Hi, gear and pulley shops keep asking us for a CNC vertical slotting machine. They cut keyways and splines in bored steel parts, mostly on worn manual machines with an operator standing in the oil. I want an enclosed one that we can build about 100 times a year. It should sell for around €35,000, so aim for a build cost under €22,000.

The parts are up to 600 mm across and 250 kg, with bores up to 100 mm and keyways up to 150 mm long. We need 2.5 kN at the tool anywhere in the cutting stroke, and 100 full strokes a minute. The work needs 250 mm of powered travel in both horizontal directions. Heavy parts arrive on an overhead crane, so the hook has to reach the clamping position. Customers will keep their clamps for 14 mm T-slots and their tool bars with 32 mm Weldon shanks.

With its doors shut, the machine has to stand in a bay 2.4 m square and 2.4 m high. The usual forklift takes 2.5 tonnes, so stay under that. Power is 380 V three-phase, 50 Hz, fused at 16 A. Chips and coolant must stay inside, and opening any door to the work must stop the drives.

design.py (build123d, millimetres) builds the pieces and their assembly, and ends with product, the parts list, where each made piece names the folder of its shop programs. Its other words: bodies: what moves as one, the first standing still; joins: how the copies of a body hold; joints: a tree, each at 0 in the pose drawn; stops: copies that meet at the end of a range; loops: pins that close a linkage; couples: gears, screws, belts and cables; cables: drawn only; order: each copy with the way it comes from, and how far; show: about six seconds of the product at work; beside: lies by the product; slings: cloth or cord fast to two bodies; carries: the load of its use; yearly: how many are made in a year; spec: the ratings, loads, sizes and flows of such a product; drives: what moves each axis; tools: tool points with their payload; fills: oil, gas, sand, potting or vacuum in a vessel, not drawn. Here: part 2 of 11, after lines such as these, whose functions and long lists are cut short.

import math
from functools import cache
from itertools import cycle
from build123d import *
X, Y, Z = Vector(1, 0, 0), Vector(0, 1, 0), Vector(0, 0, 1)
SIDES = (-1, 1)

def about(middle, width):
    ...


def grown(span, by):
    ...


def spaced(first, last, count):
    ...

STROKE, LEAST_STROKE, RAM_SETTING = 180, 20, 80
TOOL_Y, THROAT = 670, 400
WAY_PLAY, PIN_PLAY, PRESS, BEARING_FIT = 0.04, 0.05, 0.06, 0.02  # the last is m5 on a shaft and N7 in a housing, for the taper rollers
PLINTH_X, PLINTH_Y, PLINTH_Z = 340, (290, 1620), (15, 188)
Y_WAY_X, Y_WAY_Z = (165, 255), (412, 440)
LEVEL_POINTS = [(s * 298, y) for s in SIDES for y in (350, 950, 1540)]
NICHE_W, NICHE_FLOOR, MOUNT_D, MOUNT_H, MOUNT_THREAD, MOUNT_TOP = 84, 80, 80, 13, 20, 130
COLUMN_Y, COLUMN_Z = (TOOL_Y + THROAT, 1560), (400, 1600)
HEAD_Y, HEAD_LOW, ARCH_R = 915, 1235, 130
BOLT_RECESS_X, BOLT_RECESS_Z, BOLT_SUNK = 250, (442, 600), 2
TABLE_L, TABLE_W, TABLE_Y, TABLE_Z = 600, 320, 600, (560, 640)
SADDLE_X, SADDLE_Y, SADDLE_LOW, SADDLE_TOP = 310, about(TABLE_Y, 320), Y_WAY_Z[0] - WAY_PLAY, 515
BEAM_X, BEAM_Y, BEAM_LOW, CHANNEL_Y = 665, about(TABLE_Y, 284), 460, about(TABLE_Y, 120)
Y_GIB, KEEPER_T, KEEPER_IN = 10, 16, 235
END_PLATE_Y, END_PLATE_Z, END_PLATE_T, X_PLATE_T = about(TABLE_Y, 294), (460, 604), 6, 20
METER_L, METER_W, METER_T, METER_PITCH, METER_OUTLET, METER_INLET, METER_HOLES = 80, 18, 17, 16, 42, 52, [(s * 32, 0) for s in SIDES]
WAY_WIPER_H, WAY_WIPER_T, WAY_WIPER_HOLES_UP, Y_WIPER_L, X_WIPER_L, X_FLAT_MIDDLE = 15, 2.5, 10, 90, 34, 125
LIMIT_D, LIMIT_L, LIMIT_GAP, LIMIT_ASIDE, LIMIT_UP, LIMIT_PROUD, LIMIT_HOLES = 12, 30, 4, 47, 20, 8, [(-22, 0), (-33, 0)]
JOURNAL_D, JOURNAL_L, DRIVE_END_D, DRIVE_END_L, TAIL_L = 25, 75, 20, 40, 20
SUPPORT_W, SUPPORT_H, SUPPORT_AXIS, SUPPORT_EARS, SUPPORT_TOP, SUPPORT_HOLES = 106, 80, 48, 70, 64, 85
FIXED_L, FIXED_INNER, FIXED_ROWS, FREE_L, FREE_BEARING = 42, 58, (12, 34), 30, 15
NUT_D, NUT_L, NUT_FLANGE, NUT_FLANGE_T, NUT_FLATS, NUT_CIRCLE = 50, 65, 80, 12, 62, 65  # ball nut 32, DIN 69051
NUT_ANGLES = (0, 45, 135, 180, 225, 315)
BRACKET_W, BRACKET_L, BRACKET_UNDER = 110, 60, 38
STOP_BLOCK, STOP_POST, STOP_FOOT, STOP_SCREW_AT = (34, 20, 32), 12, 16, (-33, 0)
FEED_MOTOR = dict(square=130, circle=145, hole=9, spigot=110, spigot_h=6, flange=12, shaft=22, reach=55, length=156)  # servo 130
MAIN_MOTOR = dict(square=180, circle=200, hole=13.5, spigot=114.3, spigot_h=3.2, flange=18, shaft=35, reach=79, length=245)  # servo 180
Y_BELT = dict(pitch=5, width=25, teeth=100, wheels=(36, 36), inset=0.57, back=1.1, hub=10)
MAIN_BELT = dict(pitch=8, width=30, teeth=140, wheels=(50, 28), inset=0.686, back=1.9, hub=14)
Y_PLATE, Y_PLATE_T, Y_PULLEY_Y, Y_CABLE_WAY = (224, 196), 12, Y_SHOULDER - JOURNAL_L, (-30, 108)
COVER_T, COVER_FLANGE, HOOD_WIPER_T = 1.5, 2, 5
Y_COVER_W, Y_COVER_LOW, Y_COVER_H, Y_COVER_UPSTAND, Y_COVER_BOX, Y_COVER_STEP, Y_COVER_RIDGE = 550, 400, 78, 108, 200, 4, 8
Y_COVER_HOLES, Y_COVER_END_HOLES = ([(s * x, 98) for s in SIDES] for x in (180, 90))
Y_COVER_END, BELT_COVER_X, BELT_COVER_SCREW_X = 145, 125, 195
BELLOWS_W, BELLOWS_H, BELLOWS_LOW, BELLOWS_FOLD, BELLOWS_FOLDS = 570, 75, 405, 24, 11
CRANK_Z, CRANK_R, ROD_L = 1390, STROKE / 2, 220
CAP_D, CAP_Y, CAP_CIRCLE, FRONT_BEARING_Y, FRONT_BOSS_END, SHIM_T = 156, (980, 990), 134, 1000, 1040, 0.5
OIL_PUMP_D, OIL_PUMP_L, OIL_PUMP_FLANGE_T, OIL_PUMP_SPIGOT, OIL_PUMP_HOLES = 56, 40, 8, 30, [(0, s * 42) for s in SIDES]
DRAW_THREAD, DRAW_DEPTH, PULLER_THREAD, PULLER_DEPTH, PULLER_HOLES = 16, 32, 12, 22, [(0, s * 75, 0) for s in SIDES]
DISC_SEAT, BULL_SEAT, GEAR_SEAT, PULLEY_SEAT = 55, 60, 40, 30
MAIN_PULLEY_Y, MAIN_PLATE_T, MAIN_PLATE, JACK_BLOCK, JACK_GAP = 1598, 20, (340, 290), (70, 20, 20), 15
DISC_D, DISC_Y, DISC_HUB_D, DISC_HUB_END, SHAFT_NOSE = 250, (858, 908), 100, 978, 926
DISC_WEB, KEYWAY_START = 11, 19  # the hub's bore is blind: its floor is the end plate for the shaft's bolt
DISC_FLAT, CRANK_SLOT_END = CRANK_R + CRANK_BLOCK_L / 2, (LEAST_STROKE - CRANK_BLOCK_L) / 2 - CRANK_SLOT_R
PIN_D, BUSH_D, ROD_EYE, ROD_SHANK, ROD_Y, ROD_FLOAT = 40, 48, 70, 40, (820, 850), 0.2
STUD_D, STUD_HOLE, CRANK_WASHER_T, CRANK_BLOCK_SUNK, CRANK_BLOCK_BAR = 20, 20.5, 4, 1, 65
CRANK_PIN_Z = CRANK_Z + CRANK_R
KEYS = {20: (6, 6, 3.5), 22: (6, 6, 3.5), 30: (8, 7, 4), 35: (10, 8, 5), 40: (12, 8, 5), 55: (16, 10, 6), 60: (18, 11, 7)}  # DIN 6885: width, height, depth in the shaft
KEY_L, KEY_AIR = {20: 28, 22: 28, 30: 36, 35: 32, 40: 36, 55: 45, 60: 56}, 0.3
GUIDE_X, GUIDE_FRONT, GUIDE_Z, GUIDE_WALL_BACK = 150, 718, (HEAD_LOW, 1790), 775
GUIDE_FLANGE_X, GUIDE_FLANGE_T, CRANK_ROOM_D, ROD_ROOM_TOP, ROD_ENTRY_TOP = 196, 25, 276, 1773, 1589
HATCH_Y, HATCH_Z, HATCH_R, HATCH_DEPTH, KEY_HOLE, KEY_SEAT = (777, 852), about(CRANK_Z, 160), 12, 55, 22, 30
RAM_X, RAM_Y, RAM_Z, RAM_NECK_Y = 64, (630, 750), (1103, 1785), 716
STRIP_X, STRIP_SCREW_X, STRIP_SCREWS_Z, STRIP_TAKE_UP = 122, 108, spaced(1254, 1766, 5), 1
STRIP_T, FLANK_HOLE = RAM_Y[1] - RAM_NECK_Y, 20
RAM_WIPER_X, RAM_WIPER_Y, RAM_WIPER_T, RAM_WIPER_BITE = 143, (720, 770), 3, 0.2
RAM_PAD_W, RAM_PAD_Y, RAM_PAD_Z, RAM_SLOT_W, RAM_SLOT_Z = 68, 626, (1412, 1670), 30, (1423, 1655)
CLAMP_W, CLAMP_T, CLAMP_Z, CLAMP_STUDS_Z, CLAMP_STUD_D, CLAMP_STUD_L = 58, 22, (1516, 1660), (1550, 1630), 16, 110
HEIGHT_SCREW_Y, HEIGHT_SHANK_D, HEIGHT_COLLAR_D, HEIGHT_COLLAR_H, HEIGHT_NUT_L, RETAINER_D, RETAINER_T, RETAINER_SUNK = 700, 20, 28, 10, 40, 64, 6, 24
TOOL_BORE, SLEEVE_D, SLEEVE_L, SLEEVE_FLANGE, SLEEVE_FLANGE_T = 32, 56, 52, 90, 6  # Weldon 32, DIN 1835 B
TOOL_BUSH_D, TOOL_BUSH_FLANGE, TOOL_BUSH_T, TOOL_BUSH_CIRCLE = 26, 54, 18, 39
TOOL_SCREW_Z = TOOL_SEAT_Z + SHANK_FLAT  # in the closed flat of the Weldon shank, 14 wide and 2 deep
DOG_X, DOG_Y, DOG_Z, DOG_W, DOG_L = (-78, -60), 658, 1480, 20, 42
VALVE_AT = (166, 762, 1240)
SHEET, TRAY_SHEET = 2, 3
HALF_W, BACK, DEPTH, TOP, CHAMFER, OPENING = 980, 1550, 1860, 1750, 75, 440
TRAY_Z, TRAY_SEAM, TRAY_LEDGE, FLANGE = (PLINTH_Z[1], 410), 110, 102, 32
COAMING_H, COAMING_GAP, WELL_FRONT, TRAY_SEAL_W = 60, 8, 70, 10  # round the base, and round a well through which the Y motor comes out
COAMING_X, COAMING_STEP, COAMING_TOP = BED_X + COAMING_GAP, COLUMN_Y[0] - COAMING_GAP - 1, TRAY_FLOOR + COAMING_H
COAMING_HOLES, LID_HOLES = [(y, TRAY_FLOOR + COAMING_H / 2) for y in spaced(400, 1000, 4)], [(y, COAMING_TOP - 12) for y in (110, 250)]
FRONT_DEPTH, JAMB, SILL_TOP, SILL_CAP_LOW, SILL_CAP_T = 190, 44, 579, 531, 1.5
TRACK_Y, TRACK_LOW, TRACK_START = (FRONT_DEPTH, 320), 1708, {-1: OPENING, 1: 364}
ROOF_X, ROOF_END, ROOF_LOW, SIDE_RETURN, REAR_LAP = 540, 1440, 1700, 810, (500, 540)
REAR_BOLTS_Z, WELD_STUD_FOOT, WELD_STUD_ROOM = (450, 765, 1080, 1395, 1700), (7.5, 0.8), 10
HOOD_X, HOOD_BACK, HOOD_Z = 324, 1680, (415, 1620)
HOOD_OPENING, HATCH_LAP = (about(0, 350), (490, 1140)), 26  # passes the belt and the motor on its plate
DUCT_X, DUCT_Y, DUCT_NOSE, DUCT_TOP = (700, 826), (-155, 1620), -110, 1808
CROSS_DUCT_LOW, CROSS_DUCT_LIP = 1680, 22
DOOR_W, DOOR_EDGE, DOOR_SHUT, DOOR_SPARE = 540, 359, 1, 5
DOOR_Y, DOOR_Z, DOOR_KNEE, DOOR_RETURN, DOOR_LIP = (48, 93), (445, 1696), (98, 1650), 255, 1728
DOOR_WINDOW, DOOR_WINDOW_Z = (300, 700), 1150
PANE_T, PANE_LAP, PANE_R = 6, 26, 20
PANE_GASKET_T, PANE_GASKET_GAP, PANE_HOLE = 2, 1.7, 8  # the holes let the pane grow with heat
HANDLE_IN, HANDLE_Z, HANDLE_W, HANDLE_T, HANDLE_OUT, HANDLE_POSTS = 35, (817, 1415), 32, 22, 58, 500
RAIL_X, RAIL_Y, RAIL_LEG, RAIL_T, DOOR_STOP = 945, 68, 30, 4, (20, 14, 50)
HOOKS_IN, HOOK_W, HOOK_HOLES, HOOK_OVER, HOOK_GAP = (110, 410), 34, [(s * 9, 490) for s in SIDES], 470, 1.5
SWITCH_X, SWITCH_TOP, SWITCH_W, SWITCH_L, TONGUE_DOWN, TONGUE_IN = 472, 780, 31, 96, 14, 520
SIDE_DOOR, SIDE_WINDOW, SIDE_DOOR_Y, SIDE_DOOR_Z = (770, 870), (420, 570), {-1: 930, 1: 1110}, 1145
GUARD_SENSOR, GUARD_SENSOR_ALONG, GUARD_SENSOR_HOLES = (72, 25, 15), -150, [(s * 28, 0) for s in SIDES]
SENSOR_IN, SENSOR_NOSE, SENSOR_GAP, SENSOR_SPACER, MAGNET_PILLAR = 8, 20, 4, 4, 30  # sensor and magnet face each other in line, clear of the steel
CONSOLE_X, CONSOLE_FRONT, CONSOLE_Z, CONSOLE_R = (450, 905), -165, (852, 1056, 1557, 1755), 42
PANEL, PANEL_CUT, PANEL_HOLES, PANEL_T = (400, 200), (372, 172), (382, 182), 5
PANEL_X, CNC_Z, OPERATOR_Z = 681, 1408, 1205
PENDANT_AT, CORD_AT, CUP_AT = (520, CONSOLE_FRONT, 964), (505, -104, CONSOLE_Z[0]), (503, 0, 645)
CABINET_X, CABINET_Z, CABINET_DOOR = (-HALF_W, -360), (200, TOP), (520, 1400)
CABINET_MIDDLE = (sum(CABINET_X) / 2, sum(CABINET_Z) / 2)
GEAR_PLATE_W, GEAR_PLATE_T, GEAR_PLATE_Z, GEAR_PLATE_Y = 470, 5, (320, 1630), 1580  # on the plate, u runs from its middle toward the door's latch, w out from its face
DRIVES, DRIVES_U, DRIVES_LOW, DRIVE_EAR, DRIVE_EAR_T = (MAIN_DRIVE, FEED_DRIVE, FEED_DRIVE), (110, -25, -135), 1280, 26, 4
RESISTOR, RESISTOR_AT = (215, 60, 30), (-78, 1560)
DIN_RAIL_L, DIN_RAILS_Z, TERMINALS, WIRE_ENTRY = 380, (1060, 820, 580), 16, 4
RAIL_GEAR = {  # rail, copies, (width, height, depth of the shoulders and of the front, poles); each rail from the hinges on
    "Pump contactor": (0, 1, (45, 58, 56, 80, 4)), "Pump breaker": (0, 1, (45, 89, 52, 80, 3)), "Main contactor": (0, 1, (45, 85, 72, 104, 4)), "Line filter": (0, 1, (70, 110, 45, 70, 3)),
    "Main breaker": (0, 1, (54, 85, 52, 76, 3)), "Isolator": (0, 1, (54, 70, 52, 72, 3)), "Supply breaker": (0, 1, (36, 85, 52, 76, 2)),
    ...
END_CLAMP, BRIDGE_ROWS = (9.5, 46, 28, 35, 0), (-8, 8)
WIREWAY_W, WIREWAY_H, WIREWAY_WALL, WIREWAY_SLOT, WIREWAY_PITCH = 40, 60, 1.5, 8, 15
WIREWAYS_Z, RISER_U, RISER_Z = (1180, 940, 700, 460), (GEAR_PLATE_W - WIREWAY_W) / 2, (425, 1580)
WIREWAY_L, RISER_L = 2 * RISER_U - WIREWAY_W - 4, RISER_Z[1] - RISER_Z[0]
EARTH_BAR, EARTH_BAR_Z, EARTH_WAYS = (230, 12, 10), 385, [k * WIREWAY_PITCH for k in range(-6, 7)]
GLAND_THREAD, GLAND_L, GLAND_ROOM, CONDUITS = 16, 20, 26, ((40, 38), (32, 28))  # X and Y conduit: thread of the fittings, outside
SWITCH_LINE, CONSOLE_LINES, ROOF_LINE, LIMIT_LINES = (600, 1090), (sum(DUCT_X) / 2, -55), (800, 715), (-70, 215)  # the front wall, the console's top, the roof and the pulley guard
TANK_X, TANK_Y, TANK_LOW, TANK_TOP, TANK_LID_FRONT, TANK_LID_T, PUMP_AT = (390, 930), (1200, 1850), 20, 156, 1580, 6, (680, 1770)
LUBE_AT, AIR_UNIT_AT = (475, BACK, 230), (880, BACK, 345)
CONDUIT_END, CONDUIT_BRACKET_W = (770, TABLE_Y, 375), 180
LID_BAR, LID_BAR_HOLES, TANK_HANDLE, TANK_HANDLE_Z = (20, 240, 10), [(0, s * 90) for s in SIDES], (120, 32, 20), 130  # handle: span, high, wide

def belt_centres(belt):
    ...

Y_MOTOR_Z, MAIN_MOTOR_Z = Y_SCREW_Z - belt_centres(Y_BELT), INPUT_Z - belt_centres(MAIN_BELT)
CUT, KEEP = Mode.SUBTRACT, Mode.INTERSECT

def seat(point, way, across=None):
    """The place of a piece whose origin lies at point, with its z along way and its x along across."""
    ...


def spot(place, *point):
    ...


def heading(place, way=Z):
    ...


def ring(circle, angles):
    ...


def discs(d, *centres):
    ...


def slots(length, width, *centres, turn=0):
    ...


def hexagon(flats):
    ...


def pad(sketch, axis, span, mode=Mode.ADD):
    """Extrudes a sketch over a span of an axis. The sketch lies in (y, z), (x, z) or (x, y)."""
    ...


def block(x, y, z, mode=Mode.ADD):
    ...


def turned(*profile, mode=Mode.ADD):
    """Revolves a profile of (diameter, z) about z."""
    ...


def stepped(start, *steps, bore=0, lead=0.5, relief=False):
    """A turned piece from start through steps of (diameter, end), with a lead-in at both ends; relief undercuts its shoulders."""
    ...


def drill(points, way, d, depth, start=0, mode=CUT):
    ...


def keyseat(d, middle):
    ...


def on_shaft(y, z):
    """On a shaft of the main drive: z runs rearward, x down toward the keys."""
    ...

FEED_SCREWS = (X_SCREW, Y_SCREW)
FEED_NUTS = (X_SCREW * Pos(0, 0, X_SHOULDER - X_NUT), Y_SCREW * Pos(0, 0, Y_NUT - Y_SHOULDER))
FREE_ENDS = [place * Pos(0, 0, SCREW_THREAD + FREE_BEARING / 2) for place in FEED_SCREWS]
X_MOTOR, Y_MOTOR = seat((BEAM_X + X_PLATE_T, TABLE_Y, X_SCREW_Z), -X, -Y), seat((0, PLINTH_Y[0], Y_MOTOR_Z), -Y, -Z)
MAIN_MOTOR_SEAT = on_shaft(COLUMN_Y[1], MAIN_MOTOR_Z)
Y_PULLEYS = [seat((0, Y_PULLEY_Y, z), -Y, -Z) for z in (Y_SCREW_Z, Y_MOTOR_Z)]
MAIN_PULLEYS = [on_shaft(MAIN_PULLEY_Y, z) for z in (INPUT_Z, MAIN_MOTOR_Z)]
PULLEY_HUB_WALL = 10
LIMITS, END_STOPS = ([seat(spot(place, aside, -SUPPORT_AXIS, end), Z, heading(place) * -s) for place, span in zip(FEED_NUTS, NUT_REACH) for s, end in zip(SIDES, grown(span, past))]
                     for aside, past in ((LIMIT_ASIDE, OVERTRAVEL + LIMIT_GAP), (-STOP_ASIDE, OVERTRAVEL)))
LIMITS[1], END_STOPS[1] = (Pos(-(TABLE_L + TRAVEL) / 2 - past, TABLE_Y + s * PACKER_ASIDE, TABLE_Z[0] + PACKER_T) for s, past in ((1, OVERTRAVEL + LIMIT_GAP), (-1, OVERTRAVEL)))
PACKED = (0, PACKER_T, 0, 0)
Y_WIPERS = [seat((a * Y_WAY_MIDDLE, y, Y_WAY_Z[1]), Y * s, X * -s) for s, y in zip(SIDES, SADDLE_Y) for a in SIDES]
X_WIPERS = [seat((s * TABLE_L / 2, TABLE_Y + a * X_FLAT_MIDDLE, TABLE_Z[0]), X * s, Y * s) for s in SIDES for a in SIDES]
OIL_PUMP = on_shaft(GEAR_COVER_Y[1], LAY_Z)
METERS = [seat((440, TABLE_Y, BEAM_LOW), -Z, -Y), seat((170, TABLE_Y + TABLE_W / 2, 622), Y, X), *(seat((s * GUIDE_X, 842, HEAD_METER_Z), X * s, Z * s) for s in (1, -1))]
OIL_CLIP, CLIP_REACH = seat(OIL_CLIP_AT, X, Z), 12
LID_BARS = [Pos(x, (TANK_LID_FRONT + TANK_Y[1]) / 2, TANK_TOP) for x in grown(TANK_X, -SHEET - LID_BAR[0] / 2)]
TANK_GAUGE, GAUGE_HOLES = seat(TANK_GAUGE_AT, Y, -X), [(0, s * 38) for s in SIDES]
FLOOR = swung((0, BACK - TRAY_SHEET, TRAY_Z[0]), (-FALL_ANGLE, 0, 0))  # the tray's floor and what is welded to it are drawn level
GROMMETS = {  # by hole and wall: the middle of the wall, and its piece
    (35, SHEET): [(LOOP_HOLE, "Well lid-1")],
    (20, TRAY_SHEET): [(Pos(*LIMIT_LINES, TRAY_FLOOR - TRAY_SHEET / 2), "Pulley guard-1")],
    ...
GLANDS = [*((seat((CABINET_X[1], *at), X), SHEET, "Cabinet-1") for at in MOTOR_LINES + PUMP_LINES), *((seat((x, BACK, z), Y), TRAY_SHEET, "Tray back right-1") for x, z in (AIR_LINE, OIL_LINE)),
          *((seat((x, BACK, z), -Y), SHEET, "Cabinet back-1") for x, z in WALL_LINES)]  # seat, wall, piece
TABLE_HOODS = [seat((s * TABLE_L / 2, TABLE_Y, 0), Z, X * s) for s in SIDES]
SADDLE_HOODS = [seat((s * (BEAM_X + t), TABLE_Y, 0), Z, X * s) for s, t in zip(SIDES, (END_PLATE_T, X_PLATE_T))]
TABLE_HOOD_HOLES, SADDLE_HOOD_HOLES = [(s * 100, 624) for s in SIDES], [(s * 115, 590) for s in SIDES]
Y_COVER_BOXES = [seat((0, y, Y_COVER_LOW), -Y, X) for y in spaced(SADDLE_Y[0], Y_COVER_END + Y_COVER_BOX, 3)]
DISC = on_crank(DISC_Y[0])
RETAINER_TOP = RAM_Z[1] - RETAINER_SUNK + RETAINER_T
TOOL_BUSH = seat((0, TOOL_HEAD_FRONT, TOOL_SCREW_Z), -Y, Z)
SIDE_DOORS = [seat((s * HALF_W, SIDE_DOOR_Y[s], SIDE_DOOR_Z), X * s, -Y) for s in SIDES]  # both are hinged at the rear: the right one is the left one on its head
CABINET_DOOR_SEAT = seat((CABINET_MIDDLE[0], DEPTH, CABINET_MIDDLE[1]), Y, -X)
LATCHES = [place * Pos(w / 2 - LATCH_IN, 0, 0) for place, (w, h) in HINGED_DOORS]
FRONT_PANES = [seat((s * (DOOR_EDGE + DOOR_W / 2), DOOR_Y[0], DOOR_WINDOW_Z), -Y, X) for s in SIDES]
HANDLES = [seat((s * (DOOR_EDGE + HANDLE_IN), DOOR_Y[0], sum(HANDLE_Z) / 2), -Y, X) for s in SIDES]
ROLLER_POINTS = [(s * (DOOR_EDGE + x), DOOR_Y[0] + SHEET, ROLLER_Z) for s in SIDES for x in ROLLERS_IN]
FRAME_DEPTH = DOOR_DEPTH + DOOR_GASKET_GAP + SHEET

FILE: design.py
SENSOR_ON_FRAME = seat((SIDE_DOOR[0] / 2 - SENSOR_IN, GUARD_SENSOR_ALONG, -FRAME_DEPTH), -Z, Y)
MAGNET_ON_DOOR = seat((SENSOR_ON_FRAME.position.X - 2 * SENSOR_NOSE - SENSOR_GAP, GUARD_SENSOR_ALONG, -SHEET), -Z, -Y)
GUARD_SENSORS, GUARD_MAGNETS = ([place * local * Pos(0, 0, up) for place in SIDE_DOORS] for local, up in ((SENSOR_ON_FRAME, SENSOR_SPACER), (MAGNET_ON_DOOR, MAGNET_PILLAR)))
CNC_SEAT, OPERATOR_SEAT = (seat((PANEL_X, CONSOLE_FRONT, z), -Y, X) for z in (CNC_Z, OPERATOR_Z))
WORK_LAMP = seat((-760, 800, TOP - SHEET), -Z, Y)
GEAR_PLATE = seat((CABINET_MIDDLE[0], GEAR_PLATE_Y, 0), Y, -X)
DRIVE_SEATS = [GEAR_PLATE * Pos(u, DRIVES_LOW + size[1] / 2, 0) for u, size in zip(DRIVES_U, DRIVES)]
RESISTOR_SEAT, EARTH_BAR_SEAT = GEAR_PLATE * Pos(*RESISTOR_AT, 0), GEAR_PLATE * Pos(0, EARTH_BAR_Z, 0)
DIN_RAILS, WIREWAYS = ([GEAR_PLATE * Pos(0, z, 0) for z in levels] for levels in (DIN_RAILS_Z, WIREWAYS_Z))
RISERS = [GEAR_PLATE * Pos(s * RISER_U, sum(RISER_Z) / 2, 0) * Rot(0, 0, 90) for s in SIDES]
GEAR_SIZES, GEAR_SEATS, END_CLAMPS = {name: size for name, (_, _, size) in RAIL_GEAR.items()}, {name: [] for name in RAIL_GEAR}, []
for number, rail in enumerate(DIN_RAILS):
    row = [name for name, (on_rail, count, _) in RAIL_GEAR.items() if on_rail == number for _ in range(count)]
    widths = [GEAR_SIZES[name][0] for name in row]
    END_CLAMPS += [rail * Pos(s * (sum(widths) + END_CLAMP[0]) / 2, 0, 0) for s in SIDES]
    for k, name in enumerate(row):
        GEAR_SEATS[name].append(rail * Pos(sum(widths[:k]) + (widths[k] - sum(widths)) / 2, 0, 0))
ISOLATOR_AT = tuple((CABINET_DOOR_SEAT.inverse() * GEAR_SEATS["Isolator"][0]).position)[:2]
FILTERS_AT, FILTER_CUT, FILTER_W, FILTER_T, FAN_DEPTH = ((-60, -520), (-60, 560)), 124, 150, 6, 58
FILTERS = [CABINET_DOOR_SEAT * Pos(*at, 0) for at in FILTERS_AT]
EARTH_THREAD, DOOR_EARTH_AT = 6, (-200, -400)
EARTH_POINTS = {"Cabinet-1": seat((CABINET_X[1] - SHEET, 1680, WIREWAYS_Z[3]), -X, -Z), "Cabinet door-1": CABINET_DOOR_SEAT * seat((*DOOR_EARTH_AT, -SHEET), -Z, X),
                "Console middle-1": seat((CONSOLE_X[1] - SHEET, -60, 1480), -X, -Y), "Roof right-1": seat((ROOF_LINE[0], 1360, TOP), Z, X),
                "Tray back right-1": seat((345, BACK, 280), Y, X), "Column-1": seat((-270, COLUMN_Y[1], 760), Y, Z)}  # y along the wire
PUMP_SEAT = Pos(*PUMP_AT, TANK_TOP + TANK_LID_T)
LUBE_SEAT, AIR_UNIT_SEAT = seat(LUBE_AT, Y, -X), seat(AIR_UNIT_AT, Y, -X)
DIAGONALS = (45, 135, 225, 315)
LAMP_HOLES = [(a * 210, b * 31) for a in SIDES for b in SIDES]
PUMP_HOLES, LUBE_HOLES, AIR_UNIT_HOLES = ring(115, DIAGONALS), [(s * 98.5, 142) for s in SIDES], [(0, s * 24) for s in SIDES]
PANEL_CORNERS = [(a * PANEL_HOLES[0] / 2, b * PANEL_HOLES[1] / 2) for a in SIDES for b in SIDES]
CUP_HOLES = [(-16, -8), (16, -8), (0, -26)]
FILTER_HOLES = [(a * 68, b * 68) for a in SIDES for b in SIDES]
RESISTOR_HOLES, EARTH_BAR_HOLES = ([(s * (size[0] / 2 - 8), 0) for s in SIDES] for size in (RESISTOR, EARTH_BAR))


def pane_holes(window):
    u, v = (size / 2 + PANE_LAP / 2 for size in window)
    return [(a * u, b * v) for a in (-1, 0, 1) for b in (-1, 0, 1) if a or b]


def drive_holes(size):
    return [(a * size[0] / 4, b * (size[1] / 2 + DRIVE_EAR - 7)) for a, b in zip(SIDES, SIDES)]


def wireway_holes(long):
    return [(x, 0) for x in spaced(*about(0, long - 120), 2 + int(long / 500))]


# ---------------------------------------------------------------- fastenings
PITCH = {4: 0.7, 5: 0.8, 6: 1, 8: 1.25, 10: 1.5, 12: 1.75, 16: 2, 20: 2.5}
CLEARANCE = {4: 4.5, 5: 5.5, 6: 6.6, 8: 9, 10: 11, 12: 13.5, 16: 17.5, 20: 22}
CAP_HEAD = {4: (7, 3), 5: (8.5, 4), 6: (10, 5), 8: (13, 6), 10: (16, 8), 12: (18, 10), 16: (24, 14), 20: (30, 17)}  # across, key
COUNTERBORE = {5: 10, 6: 11, 10: 18, 16: 26}
BUTTON_HEAD = {4: (7.6, 2.2, 2.5), 5: (9.5, 2.75, 3), 6: (10.5, 3.3, 4), 8: (14, 4.4, 5)}  # across, high, key
NUT = {4: (7, 3.2), 5: (8, 4.7), 6: (10, 5.2), 8: (13, 6.8), 10: (16, 8.4), 12: (18, 10.8), 16: (24, 14.8), 20: (30, 18)}  # flats, high
STANDARDS = {"Cap screw": "ISO4762", "Button screw": "ISO7380", "Set screw": "ISO4026", "Nut": "ISO4032", "Lock nut": "ISO7040", "Clinch nut": "CLINCH", "Clinch stud": "STUD",
             "Weld stud": "weld stud ISO 13918 PT"}
CLINCH, CLINCH_SPAN = {4: (5.4, 7.9), 5: (6.4, 8.7)}, (-0.9, 2)  # shank and body
STOCK_LENGTHS = (10, 12, 16, 20, 25, 30, 35, 40)
FASTENERS = {}  # those on the crank, ram, pulleys, door rollers, switch tongues and latch cams are set with thread locker


def enlist(piece, places):
    """Enters copies of a fastener in the parts list, and gives their names."""
    listed = FASTENERS.setdefault(piece, [])
    listed += places
    return [f"{piece}-{k + 1}" for k in range(len(listed) - len(places), len(listed))]


class Screws:
    """Like screws whose heads bear at points and whose shanks run along way through grip of plain hole; nut: how far along them a nut begins."""

    def __init__(self, kind, d, length, way, grip, points, nut=None, clinched=False, nut_kind="Nut"):
        self.d, self.length, self.way, self.grip, self.nut = d, length, way, grip, nut
        self.points = [Vector(p) for p in points]
        self.names = enlist(f"{kind} M{d}x{length}", [seat(p, way if kind.endswith("stud") else -way) for p in self.points])
        self.nuts = [] if nut is None else enlist(f"{nut_kind} M{d}", [seat(p + way * nut, way) for p in self.points])
        self.inserts = enlist(f"Clinch nut M{d}", [seat(p + way * (grip + SHEET), way) for p in self.points]) if clinched else []
        self.all = self.names + self.nuts + self.inserts


def cap(d, length, way, grip, points):
    return Screws("Cap screw", d, length, way, grip, points)


def button(d, length, way, grip, points):
    return Screws("Button screw", d, length, way, grip, points)


def bolted(way, grip, points, d=6, nut_kind="Nut"):
    """The shortest stock screws that pass their nuts by a pitch."""
    length = next(n for n in STOCK_LENGTHS if n >= grip + NUT[d][1] + PITCH[d])
    return Screws("Button screw", d, length, way, grip, points, nut=grip, nut_kind=nut_kind)


def into_sheet(d, length, way, grip, points):
    return Screws("Button screw", d, length, way, grip, points, clinched=True)


def studs(d, length, way, grip, points, sheet=SHEET):
    """Studs that stand on a sheet at points; their heads are flush with its far face."""
    return Screws("Clinch stud", d, length, way, sheet + grip, [Vector(p) - way * sheet for p in points], nut=sheet + grip)


def adjusters(d, length, way, wall, tips):
    """Set screws with lock nuts, whose tips lie wall behind the face that the nuts bear on."""
    return Screws("Set screw", d, length, way, length - wall, [Vector(p) - way * length for p in tips], nut=length - wall - NUT[d][1])


def on(place, holes, height):
    return [spot(place, u, v, height) for u, v in holes]


def clear(*patterns, sunk=0):
    for s in patterns:
        drill(s.points, s.way, CLEARANCE[s.d], s.grip)
        if sunk:
            drill(s.points, -s.way, COUNTERBORE[s.d], sunk)


def tap(*patterns):
    holes = []
    for s in patterns:
        with BuildPart(mode=Mode.PRIVATE) as hole:
            stepped(s.grip, (s.d, s.length + 2 * PITCH[s.d]), (s.d - PITCH[s.d], s.length + 4 * PITCH[s.d]), lead=0)
        holes += [hole.part.moved(seat(point, s.way)) for point in s.points]
    add(holes, mode=CUT)


def clinch(screws):
    drill(screws.points, screws.way, CLINCH[screws.d][0], screws.grip + SHEET, screws.grip)


def stud_holes(pattern):
    drill(pattern.points, pattern.way, pattern.d, pattern.grip)


def tap_through(screws, wall):
    drill(screws.points, screws.way, screws.d, screws.grip + wall, screws.grip)


def cable_holes(piece):
    """The holes of a piece's grommets and glands."""
    for (hole, wall), seats in GROMMETS.items():
        for place in [place for place, owner in seats if owner == f"{piece}-1"]:
            drill([place.position], heading(place), hole, wall / 2, -wall / 2)
    for place, wall, owner in GLANDS:
        if owner == f"{piece}-1":
            drill([place.position], -heading(place), GLAND_THREAD + 0.5, wall)


MOUNT_NUTS = enlist(f"Nut M{MOUNT_THREAD}", [Pos(x, y, NICHE_FLOOR) for x, y in LEVEL_POINTS])
COLUMN_BOLTS = cap(20, 70, -Z, BOLT_RECESS_Z[0] - BOLT_SUNK - COLUMN_Z[0], [(s * 282, y, BOLT_RECESS_Z[0] - BOLT_SUNK) for s in SIDES for y in spaced(1140, 1490, 3)])
KEEPER_SCREWS = cap(12, 35, Z, KEEPER_T, [(s * 288, TABLE_Y + y, SADDLE_LOW - KEEPER_T) for s in SIDES for y in spaced(-135, 135, 4)])
GIB_DIMPLE, DIMPLE_AIR = 2, 0.2
Y_GIB_TIP = Y_WAY_X[1] + Y_GIB - GIB_DIMPLE
Y_GIB_SCREWS = adjusters(10, 60, -X, SADDLE_X - Y_GIB_TIP, [(Y_GIB_TIP, TABLE_Y + y, sum(Y_WAY_Z) / 2) for y in (-90, 0, 90)])
X_GIB_TIP = 110
X_GIB_SCREWS = adjusters(8, 60, -Y, TABLE_W / 2 - X_GIB_TIP, [(x, TABLE_Y + X_GIB_TIP, 572) for x in spaced(-240, 240, 4)])
X_BRACKET_SCREWS, Y_BRACKET_SCREWS = (cap(10, 80, Z, 64, [spot(place, s * 44, SUPPORT_AXIS - 64, z) for s in SIDES for z in about(BRACKET_L / 2, 24)]) for place in FEED_NUTS)
X_NUT_SCREWS, Y_NUT_SCREWS = (cap(8, 25, heading(place), NUT_FLANGE_T, on(place, ring(NUT_CIRCLE, NUT_ANGLES), -NUT_FLANGE_T)) for place in FEED_NUTS)
EAR_TOP = SUPPORT_EARS - SUPPORT_AXIS
X_FIXED_SCREWS, Y_FIXED_SCREWS = (cap(10, 90, -Z, SUPPORT_EARS, [spot(place, s * SUPPORT_HOLES / 2, EAR_TOP, -z) for s in SIDES for z in FIXED_ROWS]) for place in FEED_SCREWS)
X_FREE_SCREWS, Y_FREE_SCREWS = (cap(10, 90, -Z, SUPPORT_EARS, [spot(place, s * SUPPORT_HOLES / 2, EAR_TOP, 0) for s in SIDES]) for place in FREE_ENDS)
X_MOTOR_SCREWS, Y_MOTOR_SCREWS = (cap(8, 25, heading(place), FEED_MOTOR["flange"], on(place, ring(FEED_MOTOR["circle"], DIAGONALS), -FEED_MOTOR["flange"])) for place in (X_MOTOR, Y_MOTOR))
BEAM_END_HOLES = [(TABLE_Y + s * 105, z) for s in SIDES for z in (485, 540)]
X_PLATE_SCREWS = cap(10, 35, -X, X_PLATE_T, [(BEAM_X + X_PLATE_T, y, z) for y, z in BEAM_END_HOLES])
END_PLATE_SCREWS = cap(8, 20, X, END_PLATE_T, [(-BEAM_X - END_PLATE_T, y, z) for y, z in BEAM_END_HOLES])
Y_PLATE_SCREWS = cap(10, 30, Y, Y_PLATE_T, [(s * 94, PLINTH_Y[0] - Y_PLATE_T, Y_MOTOR_Z + z) for s in SIDES for z in (-60, 60)])
PULLEY_GUARD_SCREWS = button(6, 12, Y, TRAY_SHEET, [(s * 24, PLINTH_Y[0] - Y_PLATE_T - TRAY_SHEET, 155) for s in SIDES])
PULLEY_BORES = (DRIVE_END_D, FEED_MOTOR["shaft"], PULLEY_SEAT, MAIN_MOTOR["shaft"])
PULLEY_SCREWS = [Screws("Set screw", 6, PULLEY_HUB_WALL, heading(place, -Y), 0, [spot(place, 0, bore / 2 + PULLEY_HUB_WALL, belt["hub"] / 2)])
                 for place, bore, belt in zip(Y_PULLEYS + MAIN_PULLEYS, PULLEY_BORES, (Y_BELT, Y_BELT, MAIN_BELT, MAIN_BELT))]
STOP_SCREWS = [cap(12, 40 if t else 35, -Z, STOP_FOOT + t, on(place, [STOP_SCREW_AT], STOP_FOOT)) for place, t in zip(END_STOPS, PACKED)]
LIMIT_SCREWS = [button(4, 16 if t else 10, -Z, SHEET + t, on(place, LIMIT_HOLES, SHEET)) for place, t in zip(LIMITS, PACKED)]
Y_WIPER_HOLES, X_WIPER_HOLES = ([(s * (long / 2 - 8), WAY_WIPER_HOLES_UP) for s in SIDES] for long in (Y_WIPER_L, X_WIPER_L))
Y_WIPER_SCREWS, X_WIPER_SCREWS = ([button(4, 10, -heading(place), WAY_WIPER_T, on(place, holes, WAY_WIPER_T)) for place in places] for places, holes in ((Y_WIPERS, Y_WIPER_HOLES), (X_WIPERS, X_WIPER_HOLES)))
METER_SCREWS = [cap(5, 25, -heading(place), METER_T, on(place, METER_HOLES, METER_T)) for place in METERS]
OIL_CLIP_SCREW = button(5, 12, -X, 2, on(OIL_CLIP, [(0, 0)], 2))
TABLE_HOOD_SCREWS = [button(6, 10, heading(place, -X), COVER_T, [spot(place, COVER_T, y, z) for y, z in TABLE_HOOD_HOLES]) for place in TABLE_HOODS]
SADDLE_HOOD_SCREWS = [button(5, 8, heading(place, -X), COVER_T, [spot(place, COVER_T, y, z) for y, z in SADDLE_HOOD_HOLES]) for place in SADDLE_HOODS]
Y_COVER_SCREWS = button(6, 12, Y, COVER_FLANGE, on(Y_COVER_BOXES[0], Y_COVER_HOLES, COVER_FLANGE))
Y_COVER_END_SCREWS = bolted(-Y, COVER_FLANGE + TRAY_SHEET, on(Y_COVER_BOXES[2], Y_COVER_END_HOLES, Y_COVER_BOX - COVER_FLANGE))
BELT_COVER_SCREWS = button(6, 16, Y, TRAY_SHEET, [(s * BELT_COVER_SCREW_X, PLINTH_Y[0] - TRAY_SHEET, z) for s in SIDES for z in (305, 375)])
BELLOWS_HOLES = [(x, BELLOWS_LOW + BELLOWS_H + 12) for x in (-180, 180)]
BELLOWS_SCREWS = [button(6, 12, Y * s, COVER_FLANGE, [(x, y - s * COVER_FLANGE, z) for x, z in BELLOWS_HOLES]) for s, y in zip(SIDES, (SADDLE_Y[1], COLUMN_Y[0]))]

GEAR_COVER_SCREWS = cap(10, 40, -Y, 24, [(x, COLUMN_Y[1] + 24, z) for x in spaced(-180, 180, 4) for z in spaced(962, 1578, 5) if abs(x) == 180 or z in (962, 1578)])
CAP_HOLES = ring(CAP_CIRCLE, range(30, 360, 60))  # the oil comes down between two of them
CAP_SCREWS = cap(8, 25, Y, CAP_Y[1] - CAP_Y[0] + SHIM_T, on(on_shaft(CAP_Y[0], CRANK_Z), CAP_HOLES, 0))
OIL_PUMP_SCREWS = cap(6, 16, -Y, OIL_PUMP_FLANGE_T, on(OIL_PUMP, OIL_PUMP_HOLES, OIL_PUMP_FLANGE_T))
MAIN_MOTOR_SCREWS = cap(12, 35, Y, MAIN_MOTOR["flange"], on(MAIN_MOTOR_SEAT, ring(MAIN_MOTOR["circle"], DIAGONALS), -MAIN_MOTOR["flange"]))
MAIN_PLATE_SCREWS = cap(12, 40, -Y, MAIN_PLATE_T, [(s * 148, COLUMN_Y[1] + MAIN_PLATE_T, MAIN_MOTOR_Z + z) for s in SIDES for z in (-110, 110)])
JACK_TIP = Vector(0, COLUMN_Y[1] + JACK_BLOCK[1] / 2, MAIN_MOTOR_Z + MAIN_PLATE[1] / 2)
JACK_SCREW = adjusters(10, 50, -Z, JACK_GAP + JACK_BLOCK[2], [JACK_TIP])
JACK_BLOCK_SCREWS = cap(8, 35, -Y, JACK_BLOCK[1], [JACK_TIP + (s * 22, JACK_BLOCK[1] / 2, JACK_GAP + JACK_BLOCK[2] / 2) for s in SIDES])
CRANK_PLATE_HOLES = [(s * 33, 25) for s in SIDES]
DISC_BOLT = cap(DRAW_THREAD, 40, Y, DISC_WEB + 1, [(0, SHAFT_NOSE - DISC_WEB, CRANK_Z)])
CRANK_PLATE_SCREWS = cap(6, 16, -Z, 4, [spot(DISC, DISC_FLAT + 4, y, z) for y, z in CRANK_PLATE_HOLES])
GUIDE_BOLTS = cap(16, 50, Y, GUIDE_FLANGE_T, [(s * 175, HEAD_Y - GUIDE_FLANGE_T, z) for s in SIDES for z in spaced(1270, 1565, 3)])
STRIP_SCREWS = cap(12, 55, Y, STRIP_T, [(s * STRIP_SCREW_X, RAM_NECK_Y, z) for s in SIDES for z in STRIP_SCREWS_Z])
RAM_GIB_SCREWS = adjusters(10, 50, -X, GUIDE_X - STRIP_X, [(STRIP_X, 734, z) for z in STRIP_SCREWS_Z[1:4]])
RAM_WIPER_SCREWS = button(5, 12, Z, RAM_WIPER_T + SHEET, [(s * x, y, HEAD_LOW - RAM_WIPER_T - SHEET) for s in SIDES for x, y in ((50, 761), (135, 730))])
RETAINER_HOLES = ring(46, (0, 180))
RETAINER_SCREWS = cap(6, 16, -Z, RETAINER_T, on(Pos(0, HEIGHT_SCREW_Y, 0), RETAINER_HOLES, RETAINER_TOP))
TOOL_BUSH_HOLES = ring(TOOL_BUSH_CIRCLE, (0, 120, 240))
TOOL_BUSH_SCREWS = cap(5, 20, Y, 12, on(TOOL_BUSH, TOOL_BUSH_HOLES, 12))
SLEEVE_LOCK_L, SLEEVE_LOCK_PLAIN, SLEEVE_WALL = 50, 12, RAM_X - 1 - (SLEEVE_D + PRESS) / 2
SLEEVE_LOCK = cap(10, SLEEVE_LOCK_L, -X, SLEEVE_LOCK_L - SLEEVE_WALL, [((SLEEVE_D + PRESS) / 2 + SLEEVE_LOCK_L, TOOL_Y, TOOL_SCREW_Z)])  # on the head's right; its tip bears on the sleeve
CLAMP_NUTS = enlist("Nut M16", [seat((0, RAM_PAD_Y - CLAMP_T - 3, z), -Y) for z in CLAMP_STUDS_Z])
CRANK_NUT = enlist("Nut M20", [seat((0, ROD_Y[0] - CRANK_WASHER_T, CRANK_PIN_Z), -Y)])
DOG_SCREWS = cap(5, 16, X, 8, [(DOG_X[1] - 8, DOG_Y, DOG_Z + z) for z in (-11, 11)])
SENSOR_RANGE = (DOG_Z - (STROKE - LEAST_STROKE) / 2, DOG_Z + RAM_SETTING)  # where the dog turns back, over all settings of stroke and height
SENSOR_BRACKET_SCREWS = button(6, 12, Y, TRAY_SHEET, [(-140, GUIDE_FRONT - TRAY_SHEET, z) for z in grown(SENSOR_RANGE, -20)])
SENSOR_COVER_SCREWS = button(6, 12, X, SHEET, [(-GUIDE_X - SHEET, 735, z) for z in (1300, 1530, 1760)])
HATCH_SCREWS = button(6, 12, -X, SHEET, [(GUIDE_X + SHEET, y, z) for y in grown(HATCH_Y, -8) for z in grown(HATCH_Z, 12)])
VALVE_BLOCK_SCREWS = cap(6, 40, -X, 30, [(GUIDE_X + 30, VALVE_AT[1] + y, VALVE_AT[2] + 15) for y in (-19, 19)])

FLANGE_LINE = 18
EDGE_X = HALF_W - FLANGE_LINE
TRAY_SCREWS = [cap(8, 25, X * -s, TRAY_SHEET + COAMING_GAP, [spot(FLOOR, s * (COAMING_X + TRAY_SHEET), *hole) for hole in COAMING_HOLES]) for s in SIDES]
WELL_LID_SCREWS = [button(5, 8, X * -s, SHEET, [spot(FLOOR, s * (COAMING_X + TRAY_SHEET + SHEET), *hole) for hole in LID_HOLES]) for s in SIDES]
RAIL_BOLTS = bolted(-Z, RAIL_T + TRAY_SHEET, [(x, RAIL_Y + 19, TRAY_Z[1] + RAIL_T) for x in spaced(-800, 800, 5)])


def on_tray(points):
    return bolted(-Z, SHEET + TRAY_SHEET, [(x, y, TRAY_Z[1] + SHEET) for x, y in points])


SILL_FOOT_BOLTS, FRONT_FOOT_BOLTS = (on_tray([(s * x, FLANGE_LINE) for s in SIDES for x in row]) for row in ((130, 370), (540, 860)))

SIDE_FOOT_BOLTS = on_tray([(s * EDGE_X, y) for s in SIDES for y in spaced(TRAY_SEAM + 130, BACK - TRAY_SHEET - 130, 4)])
REAR_FOOT_BOLTS = on_tray([(s * x, BACK - FLANGE_LINE) for s in SIDES for x in (590, 760)])
SILL_BOLTS = [bolted(X * s, 2 * SHEET, [(s * (OPENING - SHEET), 22, 520)]) for s in SIDES]
POST_BOLTS = bolted(-Y, 2 * SHEET, [(s * EDGE_X, FRONT_DEPTH + SHEET, z) for s in SIDES for z in spaced(520, 1620, 4)])
REAR_HOLES = [(x, z) for x, rows in ((520, REAR_BOLTS_Z[::4]), (828, REAR_BOLTS_Z[:4]), (935, REAR_BOLTS_Z[1:4])) for z in rows]
CABINET_STUDS = Screws("Weld stud", 6, 12, -Y, 2 * SHEET, [(-x, BACK, z) for x, z in REAR_HOLES], nut=2 * SHEET)  # they leave the cabinet's back unpierced
REAR_BOLTS = [CABINET_STUDS, bolted(Y, 2 * SHEET, [(x, BACK - 2 * SHEET, z) for x, z in REAR_HOLES])]
TRACK_BOLTS = [bolted(Y * way, 2 * SHEET, [(s * x, y - way * SHEET, 1728) for s in SIDES for x in (600, 900)]) for way, y in zip((1, -1), TRACK_Y)]
DOOR_GUIDE_W, DOOR_GUIDE_X, DOOR_GUIDE_LOW, GUIDE_SLEEVE_D, WASHER_T = 48, (444, 944), 1718, 10, 1.6
DOOR_GUIDE_HOLES = [(x, 14 * (-1) ** k) for k, x in enumerate((-210, -50, 50, 210))]
DOOR_GUIDES = [seat((s * sum(DOOR_GUIDE_X) / 2, DOOR_RETURN + SHEET / 2, 0), Z, X * s) for s in SIDES]
DOOR_GUIDE_BOLTS = bolted(-Z, TOP - DOOR_GUIDE_LOW + WASHER_T, [p for place in DOOR_GUIDES for p in on(place, DOOR_GUIDE_HOLES, TOP)])
ROOF_BOLTS = bolted(-Z, 2 * SHEET, [(s * x, y, TOP) for s in SIDES for x, y in [*((EDGE_X, y) for y in (290, 400, 880, 1360, 1490)), (620, BACK - FLANGE_LINE), (250, BACK - FLANGE_LINE)]])
BEAM_BOLTS = bolted(Y, 2 * SHEET, [(s * 600, ROOF_END - SHEET, 1725) for s in SIDES])
DUCT_BOLTS = bolted(-Z, 2 * SHEET, [(x, y, TOP + SHEET) for x in grown(DUCT_X, 13) for y in (100, 700, 1300)])
CROSS_DUCT_BOLTS = [bolted(Y, 2 * SHEET, [(x, BACK - SHEET, CROSS_DUCT_LOW - 14) for x in (590, 770)]), bolted(-X, 2 * SHEET, [(CABINET_X[1] + SHEET, 1590, CROSS_DUCT_LOW - 14)])]
DUCT_LID_SCREWS = into_sheet(5, 8, -Z, SHEET, [(x, DUCT_Y[1] - 14, TOP) for x in spaced(CABINET_X[1] + 50, DUCT_X[0] - 50, 4)])
CONDUIT_BRACKET_SCREWS = button(6, 12, -X, TRAY_SHEET, [(BEAM_X + X_PLATE_T + TRAY_SHEET, y, END_PLATE_Z[0] + 12) for y in about(TABLE_Y, CONDUIT_BRACKET_W - 22)])
HOOD_BOLTS = bolted(-Y, 2 * SHEET, [(s * (HOOD_X + 15), BACK, z) for s in SIDES for z in (480, 1020, 1560)])
BELT_HATCH_SCREWS = into_sheet(5, 8, -Y, SHEET, [(x, HOOD_BACK + SHEET, z) for x in grown(HOOD_OPENING[0], HATCH_LAP / 2) for z in spaced(*HOOD_OPENING[1], 3)])
CONSOLE_BOLTS = [bolted(Y, 2 * SHEET, [(x, -SHEET, z) for x in grown(CONSOLE_X, -inset) for z in rows])
                 for inset, rows in ((50, [CONSOLE_Z[0] + FLANGE_LINE]), (FLANGE_LINE, [OPERATOR_Z, CNC_Z]), (50, [CONSOLE_Z[3] - FLANGE_LINE - 4]))]
PANEL_SCREWS = into_sheet(4, 10, Y, PANEL_T, on(CNC_SEAT, PANEL_CORNERS, PANEL_T) + on(OPERATOR_SEAT, PANEL_CORNERS, PANEL_T))
CUP_SEAT = seat(CUP_AT, -Y, X)
CUP_BOLTS = bolted(Y, 3 + SHEET, on(CUP_SEAT, CUP_HOLES, 3), d=4)
GLAZING = 2 * SHEET + PANE_GASKET_GAP + PANE_T
FRONT_PANE_BOLTS = [bolted(Y, GLAZING, on(place, pane_holes(DOOR_WINDOW), 0), 5, "Lock nut") for place in FRONT_PANES]
SIDE_PANE_BOLTS = [bolted(-heading(place), GLAZING, on(place, pane_holes(SIDE_WINDOW), 0), 5, "Lock nut") for place in SIDE_DOORS]
SENSOR_STUDS = [studs(4, 25, heading(place), SENSOR_SPACER + GUARD_SENSOR[2], on(place, GUARD_SENSOR_HOLES, -SENSOR_SPACER)) for place in GUARD_SENSORS]
MAGNET_STUDS = [Screws("Clinch stud", 4, 10, heading(place), SHEET, on(place, GUARD_SENSOR_HOLES, -MAGNET_PILLAR - SHEET)) for place in GUARD_MAGNETS]
MAGNET_SCREWS = [button(4, 25, -heading(place), GUARD_SENSOR[2], on(place, GUARD_SENSOR_HOLES, GUARD_SENSOR[2])) for place in GUARD_MAGNETS]
HANDLE_HOLES = [(0, s * HANDLE_POSTS / 2) for s in SIDES]
HANDLE_SCREWS = [button(8, 16, -Y, SHEET, on(place, HANDLE_HOLES, -SHEET)) for place in HANDLES]
ROLLER_SCREWS = [button(6, 12, Y, SHEET, [(x, y - SHEET, z) for x, y, z in ROLLER_POINTS if x * s > 0]) for s in SIDES]
HOOK_BOLTS = [bolted(Y, SHEET + TRAY_SHEET, [(s * (DOOR_EDGE + x) + u, DOOR_Y[0], z) for x in HOOKS_IN for u, z in HOOK_HOLES], 5, "Lock nut") for s in SIDES]
SWITCH_HOLES = [(s * 10, -33) for s in SIDES]
SWITCHES = [seat((s * SWITCH_X, SHEET, SWITCH_TOP), Y, -X) for s in SIDES]
SWITCH_PAD_T = 6
SWITCH_SCREWS = cap(4, 35, -Y, SWITCH_W - 1, [p for place in SWITCHES for p in on(place, SWITCH_HOLES, SWITCH_PAD_T + SWITCH_W - 1)])
TONGUES = [seat((s * (DOOR_EDGE + TONGUE_IN), DOOR_Y[0], SWITCH_TOP - TONGUE_DOWN), -Y, X * s) for s in SIDES]
TONGUE_HOLES = [(0, s * 12) for s in SIDES]
TONGUE_BOLTS = [bolted(Y, 3 + SHEET, on(place, TONGUE_HOLES, 3), d=4) for place in TONGUES]
CAM_T = 4
CAM_SCREWS = [button(5, 12, heading(place), CAM_T, on(place, [(0, 0)], -FRAME_DEPTH - CAM_T)) for place in LATCHES]
LAMP_BOLTS = bolted(-Z, 2 * SHEET, on(WORK_LAMP, LAMP_HOLES, -SHEET), d=5)
DRIVE_SCREWS = button(5, 10, -Y, DRIVE_EAR_T, [p for place, size in zip(DRIVE_SEATS, DRIVES) for p in on(place, drive_holes(size), DRIVE_EAR_T)])
RESISTOR_SCREWS = button(5, 8, -Y, 3, on(RESISTOR_SEAT, RESISTOR_HOLES, 3))
WIREWAY_SCREWS = button(5, 8, -Y, WIREWAY_WALL, [p for places, long in ((WIREWAYS, WIREWAY_L), (RISERS, RISER_L)) for place in places for p in on(place, wireway_holes(long), WIREWAY_WALL)])
FILTER_SCREWS = into_sheet(4, 10, -Y, FILTER_T, [p for place in FILTERS for p in on(place, FILTER_HOLES, FILTER_T)])
DIN_RAIL_HOLES = [(x, 0) for x in spaced(-170, 170, 3)]
DIN_RAIL_SCREWS = button(5, 8, -Y, 1, [p for place in DIN_RAILS for p in on(place, DIN_RAIL_HOLES, 1)])
TOOTHED_T, RING_T = 0.7, 1
EARTH_STUDS = {piece: studs(EARTH_THREAD, 15, heading(place), TOOTHED_T + RING_T, [place.position], TRAY_SHEET if piece.startswith("Tray") else SHEET)
               for piece, place in list(EARTH_POINTS.items())[:-1]}
COLUMN_EARTH_SCREW = button(EARTH_THREAD, 10, -Y, TOOTHED_T + RING_T, on(EARTH_POINTS["Column-1"], [(0, 0)], TOOTHED_T + RING_T))
CLINCHED = {"Belt hood-1": BELT_HATCH_SCREWS, "Cross duct-1": DUCT_LID_SCREWS, "Console middle-1": PANEL_SCREWS, "Cabinet door-1": FILTER_SCREWS}
EARTH_BAR_SCREWS = button(6, 16, -Y, EARTH_BAR[2] + TOOTHED_T, on(EARTH_BAR_SEAT, EARTH_BAR_HOLES, EARTH_BAR[2] + TOOTHED_T))
PUMP_SCREWS = cap(6, 16, -Z, 10, on(PUMP_SEAT, PUMP_HOLES, 10))
TANK_LID_SCREWS = button(6, 16, -Z, TANK_LID_T, [p for place in LID_BARS for p in on(place, LID_BAR_HOLES, TANK_LID_T)])
GAUGE_NUTS = enlist("Nut M10", [seat(point, -Y) for point in on(TANK_GAUGE, GAUGE_HOLES, -SHEET)])
LUBE_BOLTS = bolted(-Y, 6 + TRAY_SHEET, on(LUBE_SEAT, LUBE_HOLES, 6))
AIR_UNIT_BOLTS = bolted(-Y, 4 + TRAY_SHEET, on(AIR_UNIT_SEAT, AIR_UNIT_HOLES, 4), d=5)


# ---------------------------------------------------------------- standard parts
G_QUARTER, G_QUARTER_PITCH = 13.16, 1.337


@cache
def make_fastener(name):
    kind, size = name.split(" M")
    d, length = (int(n) for n in f"{size}x0".split("x")[:2])
    with BuildPart() as fastener:
        if kind.endswith("stud"):
            turned((0, 0), (d, 0), (d, length - PITCH[d] / 2), (d - PITCH[d], length), (0, length))
        elif length:
            turned((0, -length), (d - PITCH[d], -length), (d, PITCH[d] / 2 - length), (d, 0), (0, 0))
        if kind == "Cap screw":
            across, key = CAP_HEAD[d]
            turned((0, 0), (across, 0), (across, 0.9 * d), (across - 0.2 * d, d), (0, d))
            pad(hexagon(key), "z", (0.45 * d, d), CUT)
        elif kind == "Button screw":
            across, high, key = BUTTON_HEAD[d]
            turned((0, 0), (across, 0), (across, 0.15 * high), (0.9 * across, 0.4 * high), (0.5 * across, high), (0, high))
            pad(hexagon(key), "z", (0.35 * high, high), CUT)
        elif kind == "Set screw":
            pad(hexagon(d / 2), "z", (-0.6 * d, 0), CUT)
        elif kind in ("Nut", "Lock nut"):
            flats, high = NUT[d]
            pad(hexagon(flats) - discs(d), "z", (0, high))
            if kind == "Lock nut":
                turned((d, high), (1.5 * d, high), (1.3 * d, high + 0.3 * d), (d, high + 0.3 * d))
        elif kind == "Weld stud":
            stepped(0, WELD_STUD_FOOT, lead=0)
        elif kind == "Clinch nut":
            stepped(CLINCH_SPAN[0], *zip(CLINCH[d], (0, CLINCH_SPAN[1])), bore=d, lead=0)
    return fastener.part


def make_ring(bore, outside, width):
    with BuildPart() as part:
        turned((bore, 0), (outside, 0), (outside, width), (bore, width))
    return part.part


def make_pin(d, length):
    with BuildPart() as pin:
        stepped(0, (d, length), lead=1)
    return pin.part


def make_clamp_stud():
    with BuildPart() as stud:
        stepped(-CLAMP_STUD_L, (CLAMP_STUD_D, 0))
    return stud.part


def make_thin_nut(d, flats, high):
    with BuildPart() as nut:
        pad(hexagon(flats), "z", (0, high))
        pad(discs(d), "z", (0, high), CUT)
    return nut.part


def make_key(d):
    width, height, _ = KEYS[d]
    with BuildPart() as key:
        pad(slots(KEY_L[d], width, turn=90), "x", (0, height))
    return key.part


def key_place(shaft, d, middle):
    return shaft * Pos(d / 2 - KEYS[d][2], 0, middle)


def raceway(size, z):
    return size["outside"] - 0.36 * (size["outside"] - size["bore"]) + 2 * z * math.tan(math.radians(15))


def make_bearing_cup(size):
    with BuildPart() as cup:
        turned((raceway(size, 0), 0), (size["outside"], 0), (size["outside"], size["cup"]), (raceway(size, size["cup"]), size["cup"]))
    return cup.part


def make_bearing_cone(size):
    low, high = size["width"] - size["cone"], size["width"] - 2
    rib = size["bore"] + 0.45 * (size["outside"] - size["bore"])
    with BuildPart() as cone:
        turned((size["bore"], low), (raceway(size, low) - 0.06, low), (raceway(size, high) - 0.06, high), (rib, high), (rib, size["width"]), (size["bore"], size["width"]))
    return cone.part


def socket_places(motor):
    return -0.4 * motor["length"], 48 - motor["length"]


def make_servo_case(motor):
    square, length, encoder = motor["square"], motor["length"], 90
    with BuildPart() as case:
        block(about(0, square), about(0, square), (27 - length, 0))
        chamfer(case.edges().filter_by(Axis.Z), 0.06 * square)
        pad(discs(2.6 * motor["hole"], *ring(motor["circle"] + motor["hole"] / 2, DIAGONALS)), "z", (-length, -motor["flange"]), CUT)  # room for the screws
        block(about(0, encoder), about(0, encoder), (-length, 27 - length))
        pad(discs(motor["spigot"]), "z", (0, motor["spigot_h"]))
        pad(discs(28, *[(0, z) for z in socket_places(motor)]), "x", (-square / 2 - 20, -square / 2))  # power and encoder sockets
        pad(discs(motor["hole"], *ring(motor["circle"], DIAGONALS)), "z", (-motor["flange"], 0), CUT)
        pad(discs(motor["shaft"] + 0.2), "z", (-0.8 * length, motor["spigot_h"]), CUT)
    return case.part


def servo_key(motor):
    return motor["reach"] - KEY_L[motor["shaft"]] / 2 - 4


def make_servo_shaft(motor):
    with BuildPart() as shaft:
        stepped(-0.75 * motor["length"], (motor["shaft"], motor["reach"]))
        keyseat(motor["shaft"], servo_key(motor))
    return shaft.part


def belt_point(belt, s, out):
    """The point s along the belt's pitch line and out from it; the first wheel lies at the origin, the second on x."""
    r1, r2 = (n * belt["pitch"] / math.tau for n in belt["wheels"])
    centres = belt_centres(belt)
    lean = math.asin((r1 - r2) / centres)
    run, wrap = centres * math.cos(lean), r2 * (math.pi - 2 * lean)
    if s < run:
        middle, r, angle, on_by = 0, r1, lean, s
    elif s < 2 * run + wrap:
        middle, r, angle, on_by = centres, r2, lean + min(s - run, wrap) / r2, max(s - run - wrap, 0)
    else:
        middle, r, angle, on_by = 0, r1, math.pi - lean + (s - 2 * run - wrap) / r1, 0
    return middle + (r + out) * math.sin(angle) + on_by * math.cos(angle), (r + out) * math.cos(angle) - on_by * math.sin(angle)
